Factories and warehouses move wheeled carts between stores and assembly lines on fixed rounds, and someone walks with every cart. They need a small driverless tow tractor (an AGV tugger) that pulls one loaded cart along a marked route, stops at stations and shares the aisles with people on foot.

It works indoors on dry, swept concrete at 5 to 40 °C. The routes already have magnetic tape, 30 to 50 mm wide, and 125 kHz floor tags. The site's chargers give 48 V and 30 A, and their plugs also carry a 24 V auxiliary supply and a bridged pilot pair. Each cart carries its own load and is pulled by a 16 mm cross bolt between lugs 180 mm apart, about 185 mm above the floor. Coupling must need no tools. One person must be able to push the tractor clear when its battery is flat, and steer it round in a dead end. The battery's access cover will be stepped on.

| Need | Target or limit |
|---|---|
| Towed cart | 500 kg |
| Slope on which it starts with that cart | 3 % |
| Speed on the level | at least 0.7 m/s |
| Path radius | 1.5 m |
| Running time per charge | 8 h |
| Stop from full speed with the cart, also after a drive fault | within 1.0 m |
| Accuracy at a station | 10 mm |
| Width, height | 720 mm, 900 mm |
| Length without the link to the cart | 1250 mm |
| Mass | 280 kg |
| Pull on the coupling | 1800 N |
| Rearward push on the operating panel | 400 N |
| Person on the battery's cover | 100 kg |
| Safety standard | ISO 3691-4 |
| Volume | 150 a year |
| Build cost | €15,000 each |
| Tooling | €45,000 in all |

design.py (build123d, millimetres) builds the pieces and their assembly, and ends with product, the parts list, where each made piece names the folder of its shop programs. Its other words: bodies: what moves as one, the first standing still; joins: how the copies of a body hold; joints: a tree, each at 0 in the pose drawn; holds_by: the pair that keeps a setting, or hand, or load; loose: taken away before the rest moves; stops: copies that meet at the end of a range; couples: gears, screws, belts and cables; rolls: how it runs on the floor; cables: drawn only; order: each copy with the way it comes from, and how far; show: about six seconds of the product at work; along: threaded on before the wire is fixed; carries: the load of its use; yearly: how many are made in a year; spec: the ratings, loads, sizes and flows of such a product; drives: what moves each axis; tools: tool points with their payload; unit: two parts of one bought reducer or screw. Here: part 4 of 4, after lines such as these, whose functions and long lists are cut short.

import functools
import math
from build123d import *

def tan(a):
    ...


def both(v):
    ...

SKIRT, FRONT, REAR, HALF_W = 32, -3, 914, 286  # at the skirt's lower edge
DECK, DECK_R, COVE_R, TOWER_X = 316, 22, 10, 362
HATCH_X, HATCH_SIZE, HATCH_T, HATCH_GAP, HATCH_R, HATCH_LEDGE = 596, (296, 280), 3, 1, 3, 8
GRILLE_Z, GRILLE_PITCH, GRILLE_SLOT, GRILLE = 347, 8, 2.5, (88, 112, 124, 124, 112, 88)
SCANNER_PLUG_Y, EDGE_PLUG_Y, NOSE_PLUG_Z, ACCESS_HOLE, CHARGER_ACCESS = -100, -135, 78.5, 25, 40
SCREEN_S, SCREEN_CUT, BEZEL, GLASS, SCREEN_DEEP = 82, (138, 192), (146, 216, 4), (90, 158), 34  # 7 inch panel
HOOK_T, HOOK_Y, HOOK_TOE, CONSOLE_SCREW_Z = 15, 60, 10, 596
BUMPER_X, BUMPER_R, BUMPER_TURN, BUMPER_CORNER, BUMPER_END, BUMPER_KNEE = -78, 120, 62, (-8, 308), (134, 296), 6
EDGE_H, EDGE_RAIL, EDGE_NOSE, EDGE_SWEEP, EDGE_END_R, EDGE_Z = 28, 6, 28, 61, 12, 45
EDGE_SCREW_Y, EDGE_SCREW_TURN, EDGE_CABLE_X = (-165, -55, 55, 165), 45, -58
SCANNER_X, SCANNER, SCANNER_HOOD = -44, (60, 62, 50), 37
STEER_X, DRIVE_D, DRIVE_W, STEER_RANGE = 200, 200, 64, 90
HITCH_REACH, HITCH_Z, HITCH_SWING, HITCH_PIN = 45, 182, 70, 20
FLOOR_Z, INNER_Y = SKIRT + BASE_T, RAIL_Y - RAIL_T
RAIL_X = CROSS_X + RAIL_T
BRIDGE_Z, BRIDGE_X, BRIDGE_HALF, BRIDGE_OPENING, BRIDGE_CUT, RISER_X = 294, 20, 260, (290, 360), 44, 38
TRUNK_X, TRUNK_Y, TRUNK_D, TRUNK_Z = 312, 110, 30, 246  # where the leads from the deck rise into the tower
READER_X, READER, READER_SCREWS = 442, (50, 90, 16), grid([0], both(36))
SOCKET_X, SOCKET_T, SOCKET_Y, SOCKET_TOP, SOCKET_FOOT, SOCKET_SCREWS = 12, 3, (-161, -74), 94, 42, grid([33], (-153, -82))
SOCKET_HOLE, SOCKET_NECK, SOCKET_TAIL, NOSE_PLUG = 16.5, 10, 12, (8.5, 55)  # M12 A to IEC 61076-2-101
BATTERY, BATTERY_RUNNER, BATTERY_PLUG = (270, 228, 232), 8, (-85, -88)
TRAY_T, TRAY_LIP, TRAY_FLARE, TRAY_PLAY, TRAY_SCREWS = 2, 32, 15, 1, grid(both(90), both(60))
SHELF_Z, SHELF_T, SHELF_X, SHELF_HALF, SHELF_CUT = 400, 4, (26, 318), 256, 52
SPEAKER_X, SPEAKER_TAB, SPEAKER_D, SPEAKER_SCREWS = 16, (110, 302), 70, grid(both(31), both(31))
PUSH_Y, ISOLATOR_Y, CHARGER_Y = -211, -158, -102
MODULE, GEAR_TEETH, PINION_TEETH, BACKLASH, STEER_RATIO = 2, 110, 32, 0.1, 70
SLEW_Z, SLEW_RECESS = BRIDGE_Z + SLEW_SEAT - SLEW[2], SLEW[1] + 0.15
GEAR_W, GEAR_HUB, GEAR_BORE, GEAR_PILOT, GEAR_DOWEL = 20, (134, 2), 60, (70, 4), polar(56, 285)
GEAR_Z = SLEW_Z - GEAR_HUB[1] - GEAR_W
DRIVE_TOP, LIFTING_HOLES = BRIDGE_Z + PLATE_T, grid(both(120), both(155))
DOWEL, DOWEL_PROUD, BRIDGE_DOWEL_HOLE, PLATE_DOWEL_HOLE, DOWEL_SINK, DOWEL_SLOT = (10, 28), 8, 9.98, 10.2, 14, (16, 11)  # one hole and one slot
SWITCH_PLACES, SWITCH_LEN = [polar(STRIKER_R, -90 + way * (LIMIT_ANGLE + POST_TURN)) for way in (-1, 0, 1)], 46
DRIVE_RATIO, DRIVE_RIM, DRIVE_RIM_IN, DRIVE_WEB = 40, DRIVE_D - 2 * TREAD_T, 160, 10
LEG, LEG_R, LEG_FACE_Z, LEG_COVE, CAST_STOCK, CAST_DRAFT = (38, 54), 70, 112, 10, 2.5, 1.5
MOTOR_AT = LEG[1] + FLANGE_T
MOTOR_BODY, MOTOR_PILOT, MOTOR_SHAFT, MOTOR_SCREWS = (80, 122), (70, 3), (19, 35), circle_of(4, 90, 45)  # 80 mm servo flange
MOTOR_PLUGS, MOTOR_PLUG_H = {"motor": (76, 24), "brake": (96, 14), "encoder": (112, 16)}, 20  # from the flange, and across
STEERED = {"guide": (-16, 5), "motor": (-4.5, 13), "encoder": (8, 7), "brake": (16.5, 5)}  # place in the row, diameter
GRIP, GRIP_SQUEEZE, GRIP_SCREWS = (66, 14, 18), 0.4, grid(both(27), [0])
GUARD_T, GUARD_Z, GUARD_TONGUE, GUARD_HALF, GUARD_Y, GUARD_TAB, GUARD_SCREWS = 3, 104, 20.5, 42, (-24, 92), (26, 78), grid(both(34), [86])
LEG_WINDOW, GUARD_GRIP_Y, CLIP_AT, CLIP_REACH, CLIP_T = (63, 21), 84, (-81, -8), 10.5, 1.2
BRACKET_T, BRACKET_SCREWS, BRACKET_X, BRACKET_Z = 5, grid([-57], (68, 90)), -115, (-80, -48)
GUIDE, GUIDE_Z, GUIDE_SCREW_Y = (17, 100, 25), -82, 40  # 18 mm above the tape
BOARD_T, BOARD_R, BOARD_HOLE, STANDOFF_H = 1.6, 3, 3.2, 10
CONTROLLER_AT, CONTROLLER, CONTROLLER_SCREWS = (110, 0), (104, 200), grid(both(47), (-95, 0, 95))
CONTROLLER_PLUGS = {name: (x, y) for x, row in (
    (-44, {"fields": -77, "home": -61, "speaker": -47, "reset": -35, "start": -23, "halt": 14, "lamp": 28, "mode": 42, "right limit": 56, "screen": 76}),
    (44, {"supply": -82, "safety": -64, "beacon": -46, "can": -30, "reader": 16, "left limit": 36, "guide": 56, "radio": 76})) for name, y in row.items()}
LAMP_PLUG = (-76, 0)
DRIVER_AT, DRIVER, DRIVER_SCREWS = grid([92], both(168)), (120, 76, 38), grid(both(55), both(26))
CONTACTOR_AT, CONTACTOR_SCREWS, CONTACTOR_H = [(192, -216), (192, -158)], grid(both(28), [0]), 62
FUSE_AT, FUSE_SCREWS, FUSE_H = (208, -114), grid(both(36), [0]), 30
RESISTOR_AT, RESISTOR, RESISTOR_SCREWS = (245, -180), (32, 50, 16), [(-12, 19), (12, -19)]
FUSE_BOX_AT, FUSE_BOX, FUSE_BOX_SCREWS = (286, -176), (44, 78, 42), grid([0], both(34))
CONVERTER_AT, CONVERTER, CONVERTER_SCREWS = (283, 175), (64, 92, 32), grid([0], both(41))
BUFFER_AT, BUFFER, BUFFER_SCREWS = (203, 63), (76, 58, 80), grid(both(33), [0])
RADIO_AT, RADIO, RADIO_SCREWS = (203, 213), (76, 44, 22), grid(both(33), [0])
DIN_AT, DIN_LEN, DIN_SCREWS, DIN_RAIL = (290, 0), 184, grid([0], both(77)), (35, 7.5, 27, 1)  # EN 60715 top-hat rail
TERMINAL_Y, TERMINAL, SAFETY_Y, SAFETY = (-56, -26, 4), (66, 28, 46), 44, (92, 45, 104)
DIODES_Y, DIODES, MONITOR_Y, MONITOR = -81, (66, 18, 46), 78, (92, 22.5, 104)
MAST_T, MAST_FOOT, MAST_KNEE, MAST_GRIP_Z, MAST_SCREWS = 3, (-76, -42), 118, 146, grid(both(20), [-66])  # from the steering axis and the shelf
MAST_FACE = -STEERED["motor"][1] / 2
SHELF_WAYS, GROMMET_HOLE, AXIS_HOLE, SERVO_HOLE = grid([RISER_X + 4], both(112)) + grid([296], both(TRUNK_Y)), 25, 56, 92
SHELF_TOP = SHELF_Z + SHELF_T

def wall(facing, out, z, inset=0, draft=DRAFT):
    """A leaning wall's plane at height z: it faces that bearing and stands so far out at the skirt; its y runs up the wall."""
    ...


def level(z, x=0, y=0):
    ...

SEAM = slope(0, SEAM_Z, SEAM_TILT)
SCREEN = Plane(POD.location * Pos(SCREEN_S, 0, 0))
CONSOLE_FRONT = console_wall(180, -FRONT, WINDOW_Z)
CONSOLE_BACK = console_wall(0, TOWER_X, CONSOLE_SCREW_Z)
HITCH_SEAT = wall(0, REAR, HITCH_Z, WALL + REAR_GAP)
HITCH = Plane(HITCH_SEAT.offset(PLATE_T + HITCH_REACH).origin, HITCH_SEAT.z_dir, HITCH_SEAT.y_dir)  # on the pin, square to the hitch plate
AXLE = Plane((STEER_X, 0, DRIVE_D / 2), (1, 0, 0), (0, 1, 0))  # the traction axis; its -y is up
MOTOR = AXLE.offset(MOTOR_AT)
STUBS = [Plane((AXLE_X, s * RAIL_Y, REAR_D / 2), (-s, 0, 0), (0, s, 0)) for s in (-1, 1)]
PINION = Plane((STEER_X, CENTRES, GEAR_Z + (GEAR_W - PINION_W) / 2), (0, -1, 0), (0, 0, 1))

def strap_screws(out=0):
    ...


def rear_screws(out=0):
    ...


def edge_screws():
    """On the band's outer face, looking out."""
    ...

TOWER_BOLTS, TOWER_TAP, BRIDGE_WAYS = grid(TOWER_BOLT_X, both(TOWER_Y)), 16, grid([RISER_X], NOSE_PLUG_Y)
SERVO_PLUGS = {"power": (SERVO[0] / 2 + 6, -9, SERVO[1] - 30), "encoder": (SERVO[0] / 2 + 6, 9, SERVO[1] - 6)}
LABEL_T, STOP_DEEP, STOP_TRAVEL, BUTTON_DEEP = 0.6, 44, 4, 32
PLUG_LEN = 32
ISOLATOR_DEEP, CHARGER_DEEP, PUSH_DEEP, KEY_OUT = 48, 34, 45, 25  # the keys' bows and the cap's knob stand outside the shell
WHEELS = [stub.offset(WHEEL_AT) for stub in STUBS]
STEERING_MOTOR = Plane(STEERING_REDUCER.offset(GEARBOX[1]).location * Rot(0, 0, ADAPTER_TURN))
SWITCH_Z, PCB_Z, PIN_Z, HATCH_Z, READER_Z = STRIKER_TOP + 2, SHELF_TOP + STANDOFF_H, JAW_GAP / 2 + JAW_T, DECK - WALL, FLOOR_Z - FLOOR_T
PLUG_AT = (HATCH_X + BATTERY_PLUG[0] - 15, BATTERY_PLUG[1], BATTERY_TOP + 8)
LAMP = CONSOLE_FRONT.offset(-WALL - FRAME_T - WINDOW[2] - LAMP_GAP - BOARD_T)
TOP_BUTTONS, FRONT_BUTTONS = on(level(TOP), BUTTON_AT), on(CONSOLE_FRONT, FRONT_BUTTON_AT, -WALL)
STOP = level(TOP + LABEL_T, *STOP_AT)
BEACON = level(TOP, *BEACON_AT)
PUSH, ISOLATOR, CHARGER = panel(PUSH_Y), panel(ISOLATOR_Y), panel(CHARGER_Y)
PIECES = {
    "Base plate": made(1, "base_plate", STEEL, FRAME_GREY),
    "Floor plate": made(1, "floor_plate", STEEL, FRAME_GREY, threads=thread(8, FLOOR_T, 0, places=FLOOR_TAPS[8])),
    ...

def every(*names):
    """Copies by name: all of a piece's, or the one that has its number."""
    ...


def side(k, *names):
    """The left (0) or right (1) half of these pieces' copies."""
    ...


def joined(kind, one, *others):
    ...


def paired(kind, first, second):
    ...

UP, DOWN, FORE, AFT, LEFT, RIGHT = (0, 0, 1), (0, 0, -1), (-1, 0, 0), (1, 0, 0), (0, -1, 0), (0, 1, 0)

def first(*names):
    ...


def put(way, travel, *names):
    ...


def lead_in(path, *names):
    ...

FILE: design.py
def group(name, *steps):
    return {"group": name, "steps": list(steps)}


def facing(place):
    return Plane(place).z_dir


def rear_wheel(k):
    out, name = STUBS[k].z_dir, ("left wheel", "right wheel")[k]
    rings = list(zip(side(k, "Wheel bearing inner ring"), side(k, "Wheel bearing outer ring")))
    return [put(out, 20, *side(k, "Stub axle")), lead_in([-out * 130, (-60, 0, 0), (0, 0, 300)], *side(k, "Axle screw")),
            group(name, first(*side(k, "Rear hub")), put(out, 60, *side(k, "Rear tread")), put(out, 60, *rings[0]), put(out, 40, *side(k, "Wheel spacer")),
                  put(out, 40, *rings[1]), put(out, 20, *side(k, "Wheel circlip"))),
            put(out, 70, "@" + name), put(out, 30, *side(k, "Axle nut")), put(out, 20, *side(k, "Hub cap")), put(out, 20, *side(k, "Cap screw"))]


def tower_frame(k):
    name = ("left tower frame", "right tower frame")[k]
    return [group(name, first(*side(k, "Tower foot")), put(UP, 20, *side(k, "Tower post")), put(UP, 20, *side(k, "Tower head"))), put(UP, 40, "@" + name)]


FRAME_STEPS = [first("Base plate"), put(AFT, 40, "Floor plate"), put(UP, 40, "Cross plate", "Rear plate"), put(UP, 300, "Front wall", "Side rail"), put(UP, 40, "Lug"), put(UP, 40, "Bridge"), put(UP, 40, "Deck frame"),
               put(AFT, 16, "Cross plate grommet"), put(UP, 32, "Bridge grommet"),
               group("nose sockets", first("Socket bracket"), put(AFT, 20, "Nose socket", "Edge socket"), put(FORE, 12, "Socket nut")), put(FORE, 60, "@nose sockets"), put(UP, 15, "Socket bracket screw")]
DRIVE_STEPS = [
    group("drive wheel", first("Drive hub"), put(LEFT, 70, "Drive tread")),
    group("traction motor", first("Traction motor case", "Traction motor shaft"), put(AFT, 10, "Traction motor key")),
    group("wheel unit", first("Wheel carrier"), put(RIGHT, 100, "Wheel reducer case", "Wheel reducer output", "Wheel reducer input"), put(RIGHT, 30, "Flange screw"),
          put(RIGHT, 90, "Cable guard"), put(RIGHT, 20, "Guard screw"), put(RIGHT, 40, "@traction motor"), put(RIGHT, 130, "Traction motor screw"),
          put(LEFT, 20, "Wheel dowel"), put(LEFT, 120, "@drive wheel"), put(LEFT, 30, "Wheel screw"), put(UP, 20, "Gear dowel"),
          put(RIGHT, 20, "Sensor bracket"), put(RIGHT, 20, "Bracket screw"), put(FORE, 20, "Guide sensor"), put(FORE, 35, "Guide sensor screw"), put(AFT, 10, "Guide sensor nut"),
          put(RIGHT, 10, "Cable clip"), put(RIGHT, 12, "Clip screw"), put(UP, 30, "Cable clamp-1"), put(UP, 30, *side(0, "Clamp screw"))),
    group("striker", first("Striker"), put(UP, 10, "Striker post"), put(DOWN, 30, "Striker post screw")),
    group("ring gear", first("Ring gear"), put(DOWN, 50, "@striker"), put(DOWN, 30, "Striker screw")),
    group("steering motor", first("Steering motor case", "Steering motor shaft"), put(STEERING_MOTOR.x_dir, 10, "Steering motor key")),
    group("drive unit", first("Drive plate"), put(UP, 80, "Steering reducer case", "Steering reducer output", "Steering reducer input"), put(UP, 130, "Steering reducer screw"),
          put(LEFT, 10, "Pinion key"), put(DOWN, 45, "Pinion"), put(DOWN, 10, "Pinion washer"), put(DOWN, 25, "Pinion screw"),
          put(DOWN, 60, "Slewing ring outer", "Slewing ring inner"), put(UP, 40, "Slewing ring screw"), put(UP, 30, "Proximity switch"), put(UP, 40, "Switch nut"),
          put(DOWN, 30, "Steering stop"), put(UP, 40, "Stop screw"), put(DOWN, 60, "@ring gear"), put(DOWN, 60, "@wheel unit"), put(UP, 80, "Carrier screw"),
          put(UP, 40, "@steering motor"), put(UP, 110, "Steering motor screw"), put(UP, 22, "Drive plate grommet")),
    put(UP, 30, "Drive plate dowel"), lead_in([(0, 0, DOWEL_PROUD + 4), (0, -10, 0), (0, 0, 320)], "@drive unit"), put(UP, 40, "Drive plate screw")]
SHELF_STEPS = [
    *tower_frame(0), *tower_frame(1), put(UP, 30, "Tower screw"),
    group("electrics", first("Shelf"), put(AFT, 20, "Speaker"), put(AFT, 40, "Speaker screw"), put(UP, 10, "Grommet", "Axis grommet", "Standoff"), put(UP, 20, "Controller board"), put(UP, 10, "Controller screw"),
          put(UP, 20, "Servo drive", "Contactor", "Main fuse", "Precharge resistor", "Fuse box", "Converter", "Buffer battery", "Radio modem", "Cable mast", "Top-hat rail"),
          put(UP, 20, "Unit screw", "Rail screw"), put(UP, 20, "Terminal block", "Control block", "Safety controller", "Diode module"), put(UP, 20, "Speed monitor"),
          put(FORE, 30, "Isolator"), put(AFT, 50, "Charge socket", "Push switch"), put(AFT, 20, "Power nut-1"), put(FORE, 45, "Power nut-2", "Push switch nut")),
    put(UP, 220, "@electrics"), put(UP, 20, "Shelf screw"), put(RIGHT, 20, "Cable clamp-2"), put(RIGHT, 30, *side(1, "Clamp screw"))]
TRAY_TILT = {"at": [HATCH_X - BATTERY[0] / 2 - TRAY_PLAY, 0, FLOOR_Z], "axis": list(LEFT), "angle": 25}  # its lips pass the deck frame aslant
BATTERY_STEPS = [put(DOWN, 20, "Tag reader"), put(DOWN, 30, "Reader screw"), {**lead_in([(24, 0, 2), (0, 0, 280)], "Battery tray"), "turn": TRAY_TILT}, put(UP, 20, "Tray screw"), put(UP, 280, "Battery"),
                 lead_in([(-16, 0, 0), (0, 60, 0), (30, 0, 0), (0, 0, 60)], "Battery plug"), put(UP, 280, "Tie rod"), put(UP, 40, "Hold-down bar"), put(UP, 30, "Tie rod nut"), put(UP, 10, "Hatch gasket")]
AHEAD, BACK, BEHIND, SIDES = CONSOLE_FRONT.z_dir, CONSOLE_BACK.z_dir, HITCH_SEAT.z_dir, [wall(90 * s, HALF_W, SKIRT).z_dir for s in (-1, 1)]
SHELL_STEPS = [
    group("shell", first("Shell"), put(SEAM.z_dir, 20, "Console angle"), put(-SEAM.z_dir, 20, "Nut plate"), put(SEAM.z_dir, 20, "Ledge screw"),
          *[put(facing(p), 10, copy) for p, copy in zip(strap_screws() + rear_screws(), every("Shell grommet"))]),
    put(UP, 560, "@shell"), *[put(out, 15, *side(k, "Side sleeve")) for k, out in enumerate(SIDES)], put(BEHIND, 25, "Rear sleeve"), put(BEHIND, 10, "Rear washer"), put(BEHIND, 40, "Rear screw"),
    put(AFT, 40, "Isolator key", "Push key", "Charge cap"),
    group("hitch", first("Hitch plate"), put(HITCH.x_dir, 20, "Hitch stop"), put(HITCH.x_dir, 70, "Hitch jaw")), put(AFT, 30, "@hitch"), put(BEHIND, 40, "Hitch screw")]
BUMPER_STEPS = [
    group("bumper", first("Bumper floor"), put(DOWN, 20, "Bumper band"), put(UP, 20, "Bumper post"), put(UP, 80, "Bumper middle"), put(AFT, 50, "Bumper strap"),
          put(UP, 12, "Bumper grommet"), put(FORE, 40, "Edge rail", "Edge rubber"), *[put(-facing(p), 12, copy) for p, copy in zip(edge_screws(), every("Edge screw"))],
          put(UP, 60, "Scanner body", "Scanner panel", "Scanner hood"), put(DOWN, 15, "Scanner screw")),
    put(FORE, 160, "@bumper"), *[put(out, 30, *side(k, "Strap screw")) for k, out in enumerate(SIDES)], put(FORE, 90, "Nose plug", "Edge plug"),
    put(FORE, 160, "Bumper top"), put(UP, 20, "Post screw")]
CONSOLE_STEPS = [
    group("console", first("Console"), put(-AHEAD, 20, "Console hook", "Window frame"), put(-AHEAD, 20, "Window"), put(-AHEAD, 20, "Lamp spacer"), put(-AHEAD, 20, "Lamp board"), put(-AHEAD, 20, "Lamp screw"),
          put(SCREEN.z_dir, 50, "Screen case", "Screen glass"), put(-SCREEN.z_dir, 40, "Screen clamp"), put(-SCREEN.z_dir, 15, "Screen screw"), put(-SCREEN.z_dir, 40, "Jack screw"),
          put(UP, 10, "Stop disc"), put(UP, 60, "Stop button body", "Stop button head"), put(UP, 40, "Button body", "Green button cap"), put(AHEAD, 40, "Front button body", "Black button cap"),
          put(DOWN, 45, "Button nut"), put(-AHEAD, 35, "Front button nut"),
          put(UP, 20, "Beacon base", "Beacon lens", "Beacon cap"), put(DOWN, 5, "Beacon washer"), put(DOWN, 20, "Beacon screw")),
    lead_in([SEAM.x_dir * (HOOK_TOE + 4), SEAM.z_dir * 60], "@console"), put(BACK, 20, "Console screw"),
    group("hatch", first("Hatch"), put(UP, 20, "Handle dish", "Handle bail"), put(UP, 15, "Handle screw"), put(DOWN, 10, "Handle nut")), put(UP, 30, "@hatch"),
    group("drawbar", first("Drawbar"), put(HITCH.x_dir, 20, "Drawbar knuckle")), put(HITCH.x_dir, 100, "@drawbar"), put(HITCH.z_dir, 60, "Hitch pin"), put(RIGHT, 60, "Hitch clip")]


# ==== Cables
def bends(body, corners, r):
    """Points and headings along a run whose corners are rounded to r."""
    points = [Vector(corner) for corner in corners]
    ways = [(b - a).normalized() for a, b in zip(points, points[1:])]
    stations = [(points[0], ways[0])]
    for corner, before, after in zip(points[1:], ways, ways[1:]):
        back = r * tan(before.get_angle(after) / 2)
        stations += [(corner - before * back, before), (corner + after * back, after)]
    return [[body, list(point), list(way)] for point, way in stations + [(points[-1], ways[-1])]]


def cable(d, colour, *corners, steered=()):
    """A steered cable begins on the wheel carrier."""
    return {"d": d, "finish": colour + " rubber", "through": (bends("steering", steered, BEND * d) if steered else []) + (bends("frame", corners, BEND * d) if corners else [])}


def over(a, b, top):
    """Up from a, across at that height, and down to b."""
    return a, (a[0], a[1], top), (b[0], b[1], top), b


def past_mast(a, b, top):
    return *over(a, b, top)[:2], (*PAST_MAST, top), *down_to(b, top)


def down_to(b, top):
    return (b[0], b[1], top), b


def leaving(place, z, length, x=0, y=0):
    """Straight out of the back of something in a panel."""
    return [tuple((place * Pos(x, y, z - v)).position) for v in (0, length)]


def service_loop(z, *places):
    """Spare length that lies under the console, so that it unhooks and lifts by 200 with its leads plugged in."""
    return [(x, y, z) for x, y in places]


def terminal(unit, x, y, high):
    return unit[0] + x, unit[1] + y, SHELF_TOP + high


def plug(name):
    return terminal(CONTROLLER_AT, *CONTROLLER_PLUGS[name], STANDOFF_H + BOARD_T)


def drive(k, x, y):
    return terminal(DRIVER_AT[k], x, y, DRIVER[2] + 8)


def stud(k, x, y=0):
    return terminal(CONTACTOR_AT[k], x, y, CONTACTOR_H)


def coil(k, y):
    return terminal(CONTACTOR_AT[k], 0, y, CONTACTOR_H - 8)


def fuse(x):
    return terminal(FUSE_AT, x, 0, FUSE_H)


def branch(x, y):
    """On the fuse box: a stud, or the relay's coil in the middle."""
    return terminal(FUSE_BOX_AT, x, y, FUSE_BOX[2] - (8 if abs(y) < 10 else 0))


def resistor(y):
    return terminal(RESISTOR_AT, 0, y, RESISTOR[2])


def converter(x, y=-29):
    return terminal(CONVERTER_AT, x, y, CONVERTER[2])


def buffer(y):
    return terminal(BUFFER_AT, 22, y, BUFFER[2])


def bus(k, x, y=0):
    return terminal((DIN_AT[0], TERMINAL_Y[k]), x, y, TERMINAL[2])


def diodes(x, y=0):
    return terminal((DIN_AT[0], DIODES_Y), x, y, DIODES[2])


def safety(x, y, unit=SAFETY_Y):
    return terminal((DIN_AT[0], unit), x, y, SAFETY[2] - (20 if abs(x) > 22 else 0))


def monitor(x, y=0):
    return safety(x, y, MONITOR_Y)


def way(k, x, y, z):
    return SHELF_WAYS[k][0] + x, SHELF_WAYS[k][1] + y, z


def trunk(k, y):
    """Ahead under the bridge, and up through the drive plate and the shelf."""
    lane = SHELF_WAYS[k][1] + y
    return (TRUNK_X, lane, TRUNK_Z), (TRUNK_X, lane, DRIVE_TOP + 12), way(k, 0, y, SHELF_Z - 20)


def from_battery(y, top, to):
    start, lane = PLUG_AT[0] - PLUG_LEN, math.copysign(4.6, y)
    return ((start, PLUG_AT[1] + y, PLUG_AT[2]), (start - 24, PLUG_AT[1] + y, PLUG_AT[2]), (RAIL_X + 22, lane - TRUNK_Y, TRUNK_Z), *trunk(2, lane), way(2, 0, lane, top), *down_to(to, top))


def from_nose(k, x, y, top, to):
    """From a socket's tail up through the bridge and the shelf, and past the mast."""
    tail, riser = SOCKET_X + SOCKET_T + SOCKET_TAIL, BRIDGE_WAYS[k]
    return ((tail, riser[1], NOSE_PLUG_Z), (tail + 26, riser[1], NOSE_PLUG_Z), (*riser, BRIDGE_Z - 70), (*riser, BRIDGE_Z + 20), way(0, x, y, SHELF_Z - 25), way(0, x, y, top), (*PAST_MAST, top), *down_to(to, top))


def from_switch(n, k, x, y):
    tail = (STEER_X + SWITCH_PLACES[n][0], SWITCH_PLACES[n][1])
    return (*tail, SWITCH_Z + SWITCH_LEN), (*tail, SHELF_Z - 36), way(k, x, y, SHELF_Z - 36)


def in_row(name, y):
    """On the guard."""
    x, d = STEERED[name]
    return STEER_X + x, y, DRIVE_D / 2 + GUARD_Z + GUARD_T + d / 2


def from_motor(name):
    x, y, z = in_row(name, MOTOR_AT + MOTOR_PLUGS[name][0])
    return (x, y, DRIVE_D / 2 + MOTOR_BODY[0] / 2 + MOTOR_PLUG_H), (x, y, z)


def steered_cable(name, colour, start, top, *rest):
    """Through the clamp on the guard, up the steering axis to the clamp on the mast, and on at that height. It twists between the clamps, by 250 degrees a metre at full lock."""
    d = STEERED[name][1]
    x, y, z = in_row(name, MAST_FACE + d / 2)
    return cable(d, colour, (x, y, SHELF_TOP + MAST_GRIP_Z - GRIP[1]), (x, y, top), *rest, steered=[*start, (x, y, z), (x, y, GEAR_Z + GEAR_W)])


def to_mast(name, colour, start, top, end):
    return steered_cable(name, colour, start, top, *down_to(end, top))


def from_panel(place, deep, x, y, length, end):
    """Out of the back of something on the shelf's rear tab, and down to a terminal."""
    start, corner = leaving(place, -deep, length, x, y)
    return start, corner, *down_to(end, corner[2])


def round_from_panel(place, deep, x, y, length, top, end):
    """The same, but across at another height."""
    start, corner = leaving(place, -deep, length, x, y)
    return start, *over(corner, end, top)


def servo(name):
    return tuple(STEERING_MOTOR.from_local_coords(SERVO_PLUGS[name]))


BEND, PLUS, MINUS, LOW = 3.5, 0, 1, 2  # bends in diameters; the terminal blocks of 48 V and 0 V, and the control block
GUIDE_TAIL = [(STEER_X + BRACKET_X - GUIDE[0] / 2, GUIDE[1] / 2 + y, DRIVE_D / 2 + GUIDE_Z + GUIDE[2] / 2) for y in (0, 22)]
GUIDE_RISER = (STEER_X + CLIP_AT[0] - CLIP_REACH, LEG[1] + BRACKET_T + CLIP_T + STEERED["guide"][1] / 2)
GUIDE_RUN = [*GUIDE_TAIL, (*GUIDE_RISER, 62), (*GUIDE_RISER, 150), in_row("guide", GUARD_Y[1] + 34)]
SCANNER_LEAD_X, PAST_MAST = SCANNER_X - 20, (STEER_X + 44, -30)
PLUG_END = SOCKET_X + SOCKET_T - SOCKET_NECK + NOSE_PLUG[0] - NOSE_PLUG[1]
# Rails, with one 0 V for all
#   48 V, 60 A: battery plug, main fuse, isolator, two contactors in series, terminal blocks, both servo drives; 10 mm2 to the blocks, 6 mm2 to the drives.
#     The first contactor closes first and fills the drives' capacitors through the 22 ohm resistor across the second, with 2.5 A at most; the second follows after 0.5 s.
#   48 V, 30 A: from behind the isolator through the fuse box's 30 A fuse and its relay to the charge socket, 6 mm2
#   24 V, 0.1 A: the charger's own auxiliary supply, through the socket's auxiliary contacts to that relay's coil. The socket is dead without a charger, and a pack that has cut off is still charged.
#   48 V, 7.5 A: from the fuse box to the converter, 1.5 mm2, and on to the buffer battery's charger
#   24 V, 5 A: converter, control block; from there a fused lead of two cores, 24 V and 0 V, to each of controller, safety controller (which feeds the speed monitor) and the drives' logic
#   24 V, 5 A: buffer battery, only through the push switch: its changeover feeds the brake, its NO the diode module, and one diode each the control block and the drives' terminal block
#   5 V, 1 A and 3.3 V, 0.3 A: made on the controller board; each drive feeds its encoder
# Drivers and inputs
#   Traction motor, 20 A, 44 A peak: servo drive 1 (25 A, 50 A peak), screened cable 4 x 4 mm2; its absolute encoder and thermistor: the same drive, encoder cable
#   Brake, 24 V 0.5 A: brake cable to the push switch's changeover, and from there to the brake output of servo drive 1
#   The four steered cables are robot cables, for a twist of 360 degrees a metre
#   Steering motor, 6 A, 18 A peak, and its encoder: servo drive 2, power and encoder cables
#   Both encoders' sin/cos tracks: speed monitor, by a splitter lead from each drive's encoder socket; its safe link gives speed and steering angle to the safety controller
#   Both drives and the guide sensor: CAN of the controller; screen, radio modem and tag reader: its serial ports
#   Home and limit switches, four buttons, and the safety controller's signals (slow, stop, safe, charging): optocoupler inputs of the controller
#   Beacon, lamp board and speaker: outputs of the controller; its enable output sources 24 V into an input of the safety controller
#   Stop button (2 NC), reset button (its second NO), safety edge, the scanner's two OSSD, the charge socket's pilot, the push switch's NC and the contactors' mirror contacts: safety controller, each by its own lead
#   Contactor coils, the scanner's three field inputs, and the drives' quick stop, STO and brake supply: outputs of the safety controller, each lead with its 0 V
# Stops
#   The safety controller picks the scanner's protective field by the safe speed: 1.5 m up to 0.8 m/s, 0.6 m up to 0.35, 0.3 m up to 0.12. Beyond 25 degrees of steering it allows 0.35 at most.
#     The warning field, 2.5 m, slows the train to 0.3 m/s.
#   Protective field, stop button and edge start the drives' quick stop, with the steering still held: 0.8 m/s2, which the tyre grips, and 0.5 m from full speed with 0.15 s of response.
#     STO and the brake follow at standstill, or at once if the speed passes its limit or the ramp: then the brake grips after 0.3 s in all, and the train stands within 0.9 m, even downhill at 0.5 m/s2.
#   Docking: the last 0.25 m are crept at 0.025 m/s, and the field is muted only while the safe speed is under 0.03. The edge switches after 3 mm and the train runs 5.4 mm more, within the chamber of 11.
#   Stop button, edge, charger and push switch open the contactors too; a welded one bars the next start. They close again only on the reset button's release, with the controller's enable high.
#   With its key turned, the push switch keeps traction in STO, lifts the brake, and runs controls and steering from the buffer battery, 2.4 A for an hour, even with a flat pack or the edge pressed.
#     After a reset the two green buttons steer left and right at 20 degrees a second while they are held, and the tractor is pushed by hand; the stop button still takes the steering's torque off.
CABLES = [
    cable(8, "red", *from_battery(-8, 464, fuse(22))),
    cable(8, "black", *from_battery(8, 480, bus(MINUS, 24))),
    cable(8, "red", *from_panel(ISOLATOR, ISOLATOR_DEEP, 12, 0, 64, fuse(-22))),
    cable(8, "red", *from_panel(ISOLATOR, ISOLATOR_DEEP, -12, 0, 30, stud(0, 11, 4))),
    cable(8, "red", *over(stud(0, -11), stud(1, -11), 496)),
    cable(8, "red", *over(stud(1, 11), bus(PLUS, 8, -6), 496)),
    cable(3, "red", *over(resistor(-20), stud(1, -11, -5.5), 478)),
    cable(3, "red", *over(resistor(20), stud(1, 11, -5.5), 478)),
    cable(6, "red", *over(bus(PLUS, -26, -7), drive(0, 38, 25), 508)),
    cable(6, "black", *over(bus(MINUS, -26, -7), drive(0, 38, 16), 472)),
    cable(6, "red", *over(bus(PLUS, -26, 7), drive(1, 38, -25), 492)),
    cable(6, "black", *over(bus(MINUS, -26, 7), drive(1, 38, -15), 492)),
    cable(8, "red", *over(stud(0, 11, -4), branch(-12, -18), 518)),

    cable(6, "red", *round_from_panel(CHARGER, CHARGER_DEEP, -5, -4, 24, 472, branch(12, 18))),
    cable(6, "black", *from_panel(CHARGER, CHARGER_DEEP, 5, -4, 28, bus(MINUS, -8, 0))),
    cable(4, "red", *over(branch(-12, 18), converter(24), 536)),
    cable(4, "black", *over(bus(MINUS, 10, 7), converter(12), 532)),
    cable(6, "grey", *over(converter(-12), bus(LOW, 8, 6), 528)),
    cable(5, "grey", *over(bus(LOW, -26, -6), plug("supply"), 486)),
    cable(5, "grey", *over(bus(LOW, 26, -6), safety(38, -8), 506)),
    cable(4, "grey", *over(bus(LOW, -14, -6), drive(0, 38, -28), 518)),
    cable(4, "grey", *over(bus(LOW, -26, 6), drive(1, 38, 28), 532)),
    cable(4, "grey", *over(converter(18, -33), buffer(8), 520)),
    to_mast("motor", "orange", from_motor("motor"), 604, drive(0, 38, -8)),
    to_mast("encoder", "green", from_motor("encoder"), 578, drive(0, -38, 0)),
    steered_cable("brake", "grey", from_motor("brake"), 580, (236, PUSH_Y, 580), *leaving(PUSH, -PUSH_DEEP, 47, 0, 5)[::-1]),
    to_mast("guide", "purple", GUIDE_RUN, 572, plug("guide")),
    cable(4, "grey", *round_from_panel(PUSH, PUSH_DEEP, 0, -5, 18, 484, drive(0, -38, -10))),
    cable(4, "grey", *round_from_panel(PUSH, PUSH_DEEP, 6, 0, 30, 560, buffer(-14))),
    cable(4, "red", *round_from_panel(PUSH, PUSH_DEEP, 0, 0, 24, 490, diodes(-26))),
    cable(3, "red", *over(diodes(26, -5), bus(PLUS, 26, 4), 466)),
    cable(3, "red", *over(diodes(18, -5), bus(LOW, 18, 6), 492)),
    cable(4, "yellow", *round_from_panel(PUSH, PUSH_DEEP, -6, 0, 18, 550, safety(14, 0))),
    cable(6, "orange", *over(servo("power"), drive(1, 38, 5), 512)),
    cable(5, "green", *over(servo("encoder"), drive(1, -38, 10), 538)),
    cable(5, "green", *past_mast(drive(0, -42, 6), monitor(-14, -6), 548)),
    cable(5, "green", *over(drive(1, -38, 2), monitor(-14, 6), 548)),
    cable(4, "yellow", *over(monitor(38), safety(38, 4), 504)),
    cable(4, "purple", *over(plug("can"), drive(0, -38, 22), 466)),
    cable(4, "purple", *over(drive(0, -38, 12), drive(1, -38, -22), 466)),
    cable(4, "black", *from_switch(0, 1, 4, -3), way(1, 4, -3, 430), *down_to(plug("right limit"), 430)),
    cable(4, "black", *from_switch(1, 0, 5, -2), way(0, 5, -2, 430), *down_to(plug("home"), 430)),
    cable(4, "black", *from_switch(2, 3, 2, -4), way(3, 2, -4, 500), (238, 96, 500), *down_to(plug("left limit"), 500)),
    cable(6, "black", (SCANNER_LEAD_X, -SCANNER[1] / 2, NOSE_PLUG_Z), (SCANNER_LEAD_X, SCANNER_PLUG_Y, NOSE_PLUG_Z), (PLUG_END, SCANNER_PLUG_Y, NOSE_PLUG_Z)),
    cable(4, "black", (BUMPER_X, EDGE_PLUG_Y, EDGE_Z - 2), (EDGE_CABLE_X, EDGE_PLUG_Y, EDGE_Z - 2), (EDGE_CABLE_X, EDGE_PLUG_Y, NOSE_PLUG_Z), (PLUG_END, EDGE_PLUG_Y, NOSE_PLUG_Z)),
    cable(6, "yellow", *from_nose(0, 0, 5, 512, safety(-42, -7))),
    cable(4, "yellow", *from_nose(1, -1, -6, 522, safety(-42, 14))),
    cable(5, "grey", (READER_X, 0, READER_Z), (READER_X, 0, 100), (READER_X, TRUNK_Y + 3, 190), (READER_X, TRUNK_Y + 3, TRUNK_Z), *trunk(3, 3), way(3, 0, 3, 506), (238, 96, 506), *down_to(plug("reader"), 506)),
    cable(3, "black", (SPEAKER_X + SHELF_T + 25, -24, GRILLE_Z), (SPEAKER_X + SHELF_T + 25, -50, GRILLE_Z), (SPEAKER_X + 12, -90, GRILLE_Z), way(0, -6, -1, GRILLE_Z), way(0, -6, -1, 434), (40, -70, 434), *down_to(plug("speaker"), 434)),
    cable(4, "grey", terminal(RADIO_AT, -20, -10, RADIO[2]), terminal(RADIO_AT, -20, -10, 57), (156, 176, 460), *down_to(plug("radio"), 460)),
    cable(5, "yellow", *past_mast(safety(-28, -7), plug("safety"), 506)),
    cable(4, "yellow", *past_mast(safety(-28, 7), plug("fields"), 518)),
    cable(5, "yellow", *over(safety(-14, -14), coil(0, -14), 540)),
    cable(5, "yellow", *over(safety(0, -14), coil(1, 14), 534)),
    cable(5, "yellow", *past_mast(safety(-14, 0), drive(0, -38, -20), 534)),
    cable(5, "yellow", *over(safety(-14, 14), drive(1, -38, -8), 526)),
    cable(3, "grey", *round_from_panel(CHARGER, CHARGER_DEEP, -6, 4, 31, 502, branch(-12, -5))),
    cable(4, "yellow", *leaving(CHARGER, -CHARGER_DEEP, 16, 0, 5), (278, -60, 540), *down_to(safety(14, -14), 540)),
    cable(5, "yellow", *leaving(STOP.location, -STOP_DEEP, 27), *service_loop(540, (104, 228), (244, 228), (196, 106)), *down_to(safety(0, 14), 524)),
    cable(3, "yellow", *leaving(FRONT_BUTTONS[1], -BUTTON_DEEP, 40, 5), *service_loop(556, (93, -226), (215, -226), (215, -70), PAST_MAST), *down_to(safety(-7, -7), 556)),
    cable(5, "grey", *leaving(SCREEN.location, -SCREEN_DEEP, 60, 48, 70), *service_loop(595, (282, 175), (140, 175)), *down_to(plug("screen"), 540)),
    cable(4, "black", *leaving(BEACON.location, 0, 30), *service_loop(615, (100, -218), (100, -110)), *down_to(plug("beacon"), 595)),
    cable(4, "black", *leaving(LAMP.location, 0, 40, *LAMP_PLUG), *service_loop(558, (84, -40), (114, -40), (114, 28)), *down_to(plug("lamp"), 558)),
    cable(3, "black", *leaving(TOP_BUTTONS[0], -BUTTON_DEEP, 25), *service_loop(588, (91, -150), (66, -150)), *down_to(plug("start"), 588)),
    cable(3, "black", *leaving(TOP_BUTTONS[1], -BUTTON_DEEP, 25), *service_loop(588, (91, 150), (66, 150)), *down_to(plug("halt"), 588)),
    cable(3, "black", *leaving(FRONT_BUTTONS[0], -BUTTON_DEEP, 90), *service_loop(550, (143, 42)), *down_to(plug("mode"), 550)),
    cable(3, "black", *leaving(FRONT_BUTTONS[1], -BUTTON_DEEP, 15), *service_loop(544, (130, -70), (130, 10), (95, 10)), *down_to(plug("reset"), 544)),
]


def hinge(name, on_body, moves, plane, **more):
    return {"name": name, "type": "hinge", "on": on_body, "moves": moves, "at": list(plane.origin), "axis": list(plane.z_dir), **more}


REAR_WHEEL = ("Rear hub", "Rear tread", "Wheel bearing outer ring", "Wheel circlip", "Hub cap", "Cap screw")
TOW_FORCE = 584  # N: starts tractor and cart, 740 kg, on a slope of 3 %; the pin is taken to bear all of it

product = {
    "name": "Tow tractor AGV with one steered drive wheel",
    "yearly": 150,
    "pieces": {name: entry for name, (_, entry) in PIECES.items()},
    "bodies": {
        "frame": every("Base plate"),
        "steering": every("Slewing ring inner", "Carrier screw", "Ring gear", "Gear dowel", "Striker", "Striker screw", "Striker post", "Striker post screw", "Wheel carrier", "Wheel reducer case", "Flange screw",
                          "Traction motor case", "Traction motor screw", "Cable guard", "Guard screw", "Cable clamp-1", *side(0, "Clamp screw"), "Cable clip", "Clip screw",
                          "Sensor bracket", "Bracket screw", "Guide sensor", "Guide sensor screw", "Guide sensor nut"),
        "drive wheel": every("Wheel reducer output", "Drive hub", "Drive tread", "Wheel screw", "Wheel dowel"),
        "traction rotor": every("Traction motor shaft", "Traction motor key", "Wheel reducer input"),
        "pinion": every("Steering reducer output", "Pinion", "Pinion key", "Pinion washer", "Pinion screw"),
        "steering rotor": every("Steering motor shaft", "Steering motor key", "Steering reducer input"),
        "left wheel": side(0, *REAR_WHEEL),
        "right wheel": side(1, *REAR_WHEEL),
        "hatch": every("Hatch", "Handle dish", "Handle bail", "Handle screw", "Handle nut"),
        "stop button": every("Stop button head"),
        "isolator key": every("Isolator key"),
        "push key": every("Push key"),
        "hitch pin": every("Hitch pin", "Hitch clip"),
        "drawbar": every("Drawbar", "Drawbar knuckle"),
    },
    "joins": [
        # MIG fillet welds
        *joined("weld", "Base plate", "Floor plate", "Front wall", "Cross plate", "Lug"), *joined("weld", "Floor plate", "Side rail", "Rear plate"), *joined("weld", "Cross plate", "Front wall", "Side rail"),
        *joined("weld", "Rear plate", "Side rail"), *joined("weld", "Bridge", "Front wall"), *paired("weld", "Front wall", "Lug"), *joined("weld", "Deck frame", "Side rail"),
        *[join for k in (0, 1) for bar in side(k, "Tower foot", "Tower head") for join in joined("weld", bar, *side(k, "Tower post"))],
        *joined("weld", "Bumper floor", "Bumper band", "Bumper post", "Bumper strap"), *joined("weld", "Bumper middle", "Bumper post", "Bumper strap"),
        *joined("weld", "Hitch plate", "Hitch jaw", "Hitch stop"), *joined("weld", "Drawbar", "Drawbar knuckle"),
        # Polyurethane on blasted and primed hubs
        *paired("overmould", "Rear tread", "Rear hub"), *paired("overmould", "Drive tread", "Drive hub"),
        *[join for k in (0, 1) for join in joined("press", *side(k, "Rear hub", "Wheel bearing outer ring"))],
        *joined("press", "Bridge", "Drive plate dowel"), *joined("press", "Wheel carrier", "Gear dowel"), *joined("press", "Wheel reducer output", "Wheel dowel"),
        # Methacrylate on the console's bare inside; the gasket is self-adhesive
        *joined("glue", "Console", "Console hook", "Window frame"), *joined("glue", "Window frame", "Window"),
        *joined("glue", "Deck frame", "Hatch gasket"), *joined("glue", "Screen case", "Screen glass"),
        *joined("snap", "Top-hat rail", "Terminal block", "Control block", "Safety controller", "Speed monitor", "Diode module"), *joined("snap", "Shelf", "Grommet", "Axis grommet"), *joined("snap", "Shell", "Shell grommet"),
        *joined("snap", "Cross plate", "Cross plate grommet"), *joined("snap", "Bridge", "Bridge grommet"), *joined("snap", "Drive plate", "Drive plate grommet"),
        *joined("snap", "Bumper floor", "Bumper grommet"), *paired("snap", "Wheel circlip", "Rear hub"),
        *joined("clamp", "Hitch clip", "Hitch pin"),
        *joined("press", "Battery", "Battery plug"),  # the plug latches on its sprung contacts and pulls out by hand
        *joined("press", "Charge socket", "Charge cap"),
        *joined("glue", "Beacon lens", "Beacon base", "Beacon cap"),
    ],
    "joints": [
        hinge("steering", "frame", "steering", level(SLEW_Z, STEER_X), range=[-STEER_RANGE, STEER_RANGE]),  # the limit switches and the steel stops lie beyond this range
        hinge("traction", "steering", "drive wheel", AXLE),
        hinge("traction rotor", "steering", "traction rotor", MOTOR),
        hinge("pinion", "frame", "pinion", PINION),
        hinge("steering rotor", "frame", "steering rotor", STEERING_MOTOR),
        hinge("left wheel", "frame", "left wheel", WHEELS[0]),
        hinge("right wheel", "frame", "right wheel", WHEELS[1]),
        hinge("hitch pin", "frame", "hitch pin", HITCH, slack=True),  # it also lifts out, once its clip is drawn
        hinge("hitch", "frame", "drawbar", HITCH, range=[-HITCH_SWING, HITCH_SWING], holds_by="load", slack=True),  # the eye also pitches between the jaws; the knuckle turns on the cart's bolt
        {"name": "hatch", "type": "slide", "on": "frame", "moves": "hatch", "at": [HATCH_X, 0, DECK], "axis": list(UP), "range": [0, 120], "loose": True},
        # The keys also turn a quarter, and are then captive
        *[{"name": name, "type": "slide", "on": "frame", "moves": name, "at": list(place.position), "axis": list(AFT), "range": [0, 40], "loose": True} for name, place in (("isolator key", ISOLATOR), ("push key", PUSH))],
        {"name": "stop button", "type": "slide", "on": "frame", "moves": "stop button", "at": list(STOP.origin), "axis": list(DOWN), "range": [0, STOP_TRAVEL], "holds_by": every("Stop button head", "Stop button body")},
    ],
    "stops": [{"joint": "hitch", "at": angle, "between": every("Drawbar", "Hitch stop")} for angle in both(HITCH_SWING)],
    "couples": [
        {"follows": "pinion", "drive": "steering", "ratio": -GEAR_TEETH / PINION_TEETH, "between": every("Pinion", "Ring gear")},
        {"follows": "steering rotor", "drive": "pinion", "ratio": STEER_RATIO, "between": every("Steering reducer input", "Steering reducer output"), "unit": True},
        {"follows": "traction rotor", "drive": "traction", "ratio": DRIVE_RATIO, "between": every("Wheel reducer input", "Wheel reducer output"), "unit": True},
    ],
    "drives": [
        {"joint": "steering", "by": every("Steering motor case", "Steering motor shaft"), "rated": 130, "peak": 300, "speed": 72, "brake": False},
        {"joint": "traction", "by": every("Traction motor case", "Traction motor shaft"), "rated": 86, "peak": 180, "speed": 450, "brake": True},
    ],
    "tools": [{"on": "Hitch jaw-1", "at": list(HITCH.origin), "payload_kg": 500}],  # not carried, but towed on the cart's own wheels
    "rolls": {"along": list(FORE), "wheels": [["traction", "Drive tread-1"], ["left wheel", "Rear tread-1"], ["right wheel", "Rear tread-2"]], "driven_by": "traction"},
    "cables": CABLES,
    "order": [*FRAME_STEPS, *rear_wheel(0), *rear_wheel(1), *DRIVE_STEPS, *SHELF_STEPS, *BATTERY_STEPS, *SHELL_STEPS, *BUMPER_STEPS, *CONSOLE_STEPS],
    "show": [
        {"light": True, "seconds": 0.5},
        {"move": {"traction": -360}, "seconds": 1.5},
        {"move": {"steering": 60, "hitch": -35}, "seconds": 1},
        {"move": {"steering": -60, "hitch": 35}, "seconds": 1.5},
        {"move": {"steering": 0, "hitch": 0}, "seconds": 1},
        {"move": {"traction": -720}, "seconds": 1.5},
    ],
    "carries": [{"on": every("Hitch pin"), "newtons": TOW_FORCE, "way": list(AFT)}],
    "spec": {"size": [None, 650, 800], "grams": 240000, "volts": 48, "loads": [{"on": "Hitch pin-1", "newtons": 1800, "way": list(AFT), "at": list(HITCH.origin)},
                                                                           {"on": "Console-1", "newtons": 400, "way": list(AFT)}]},
}
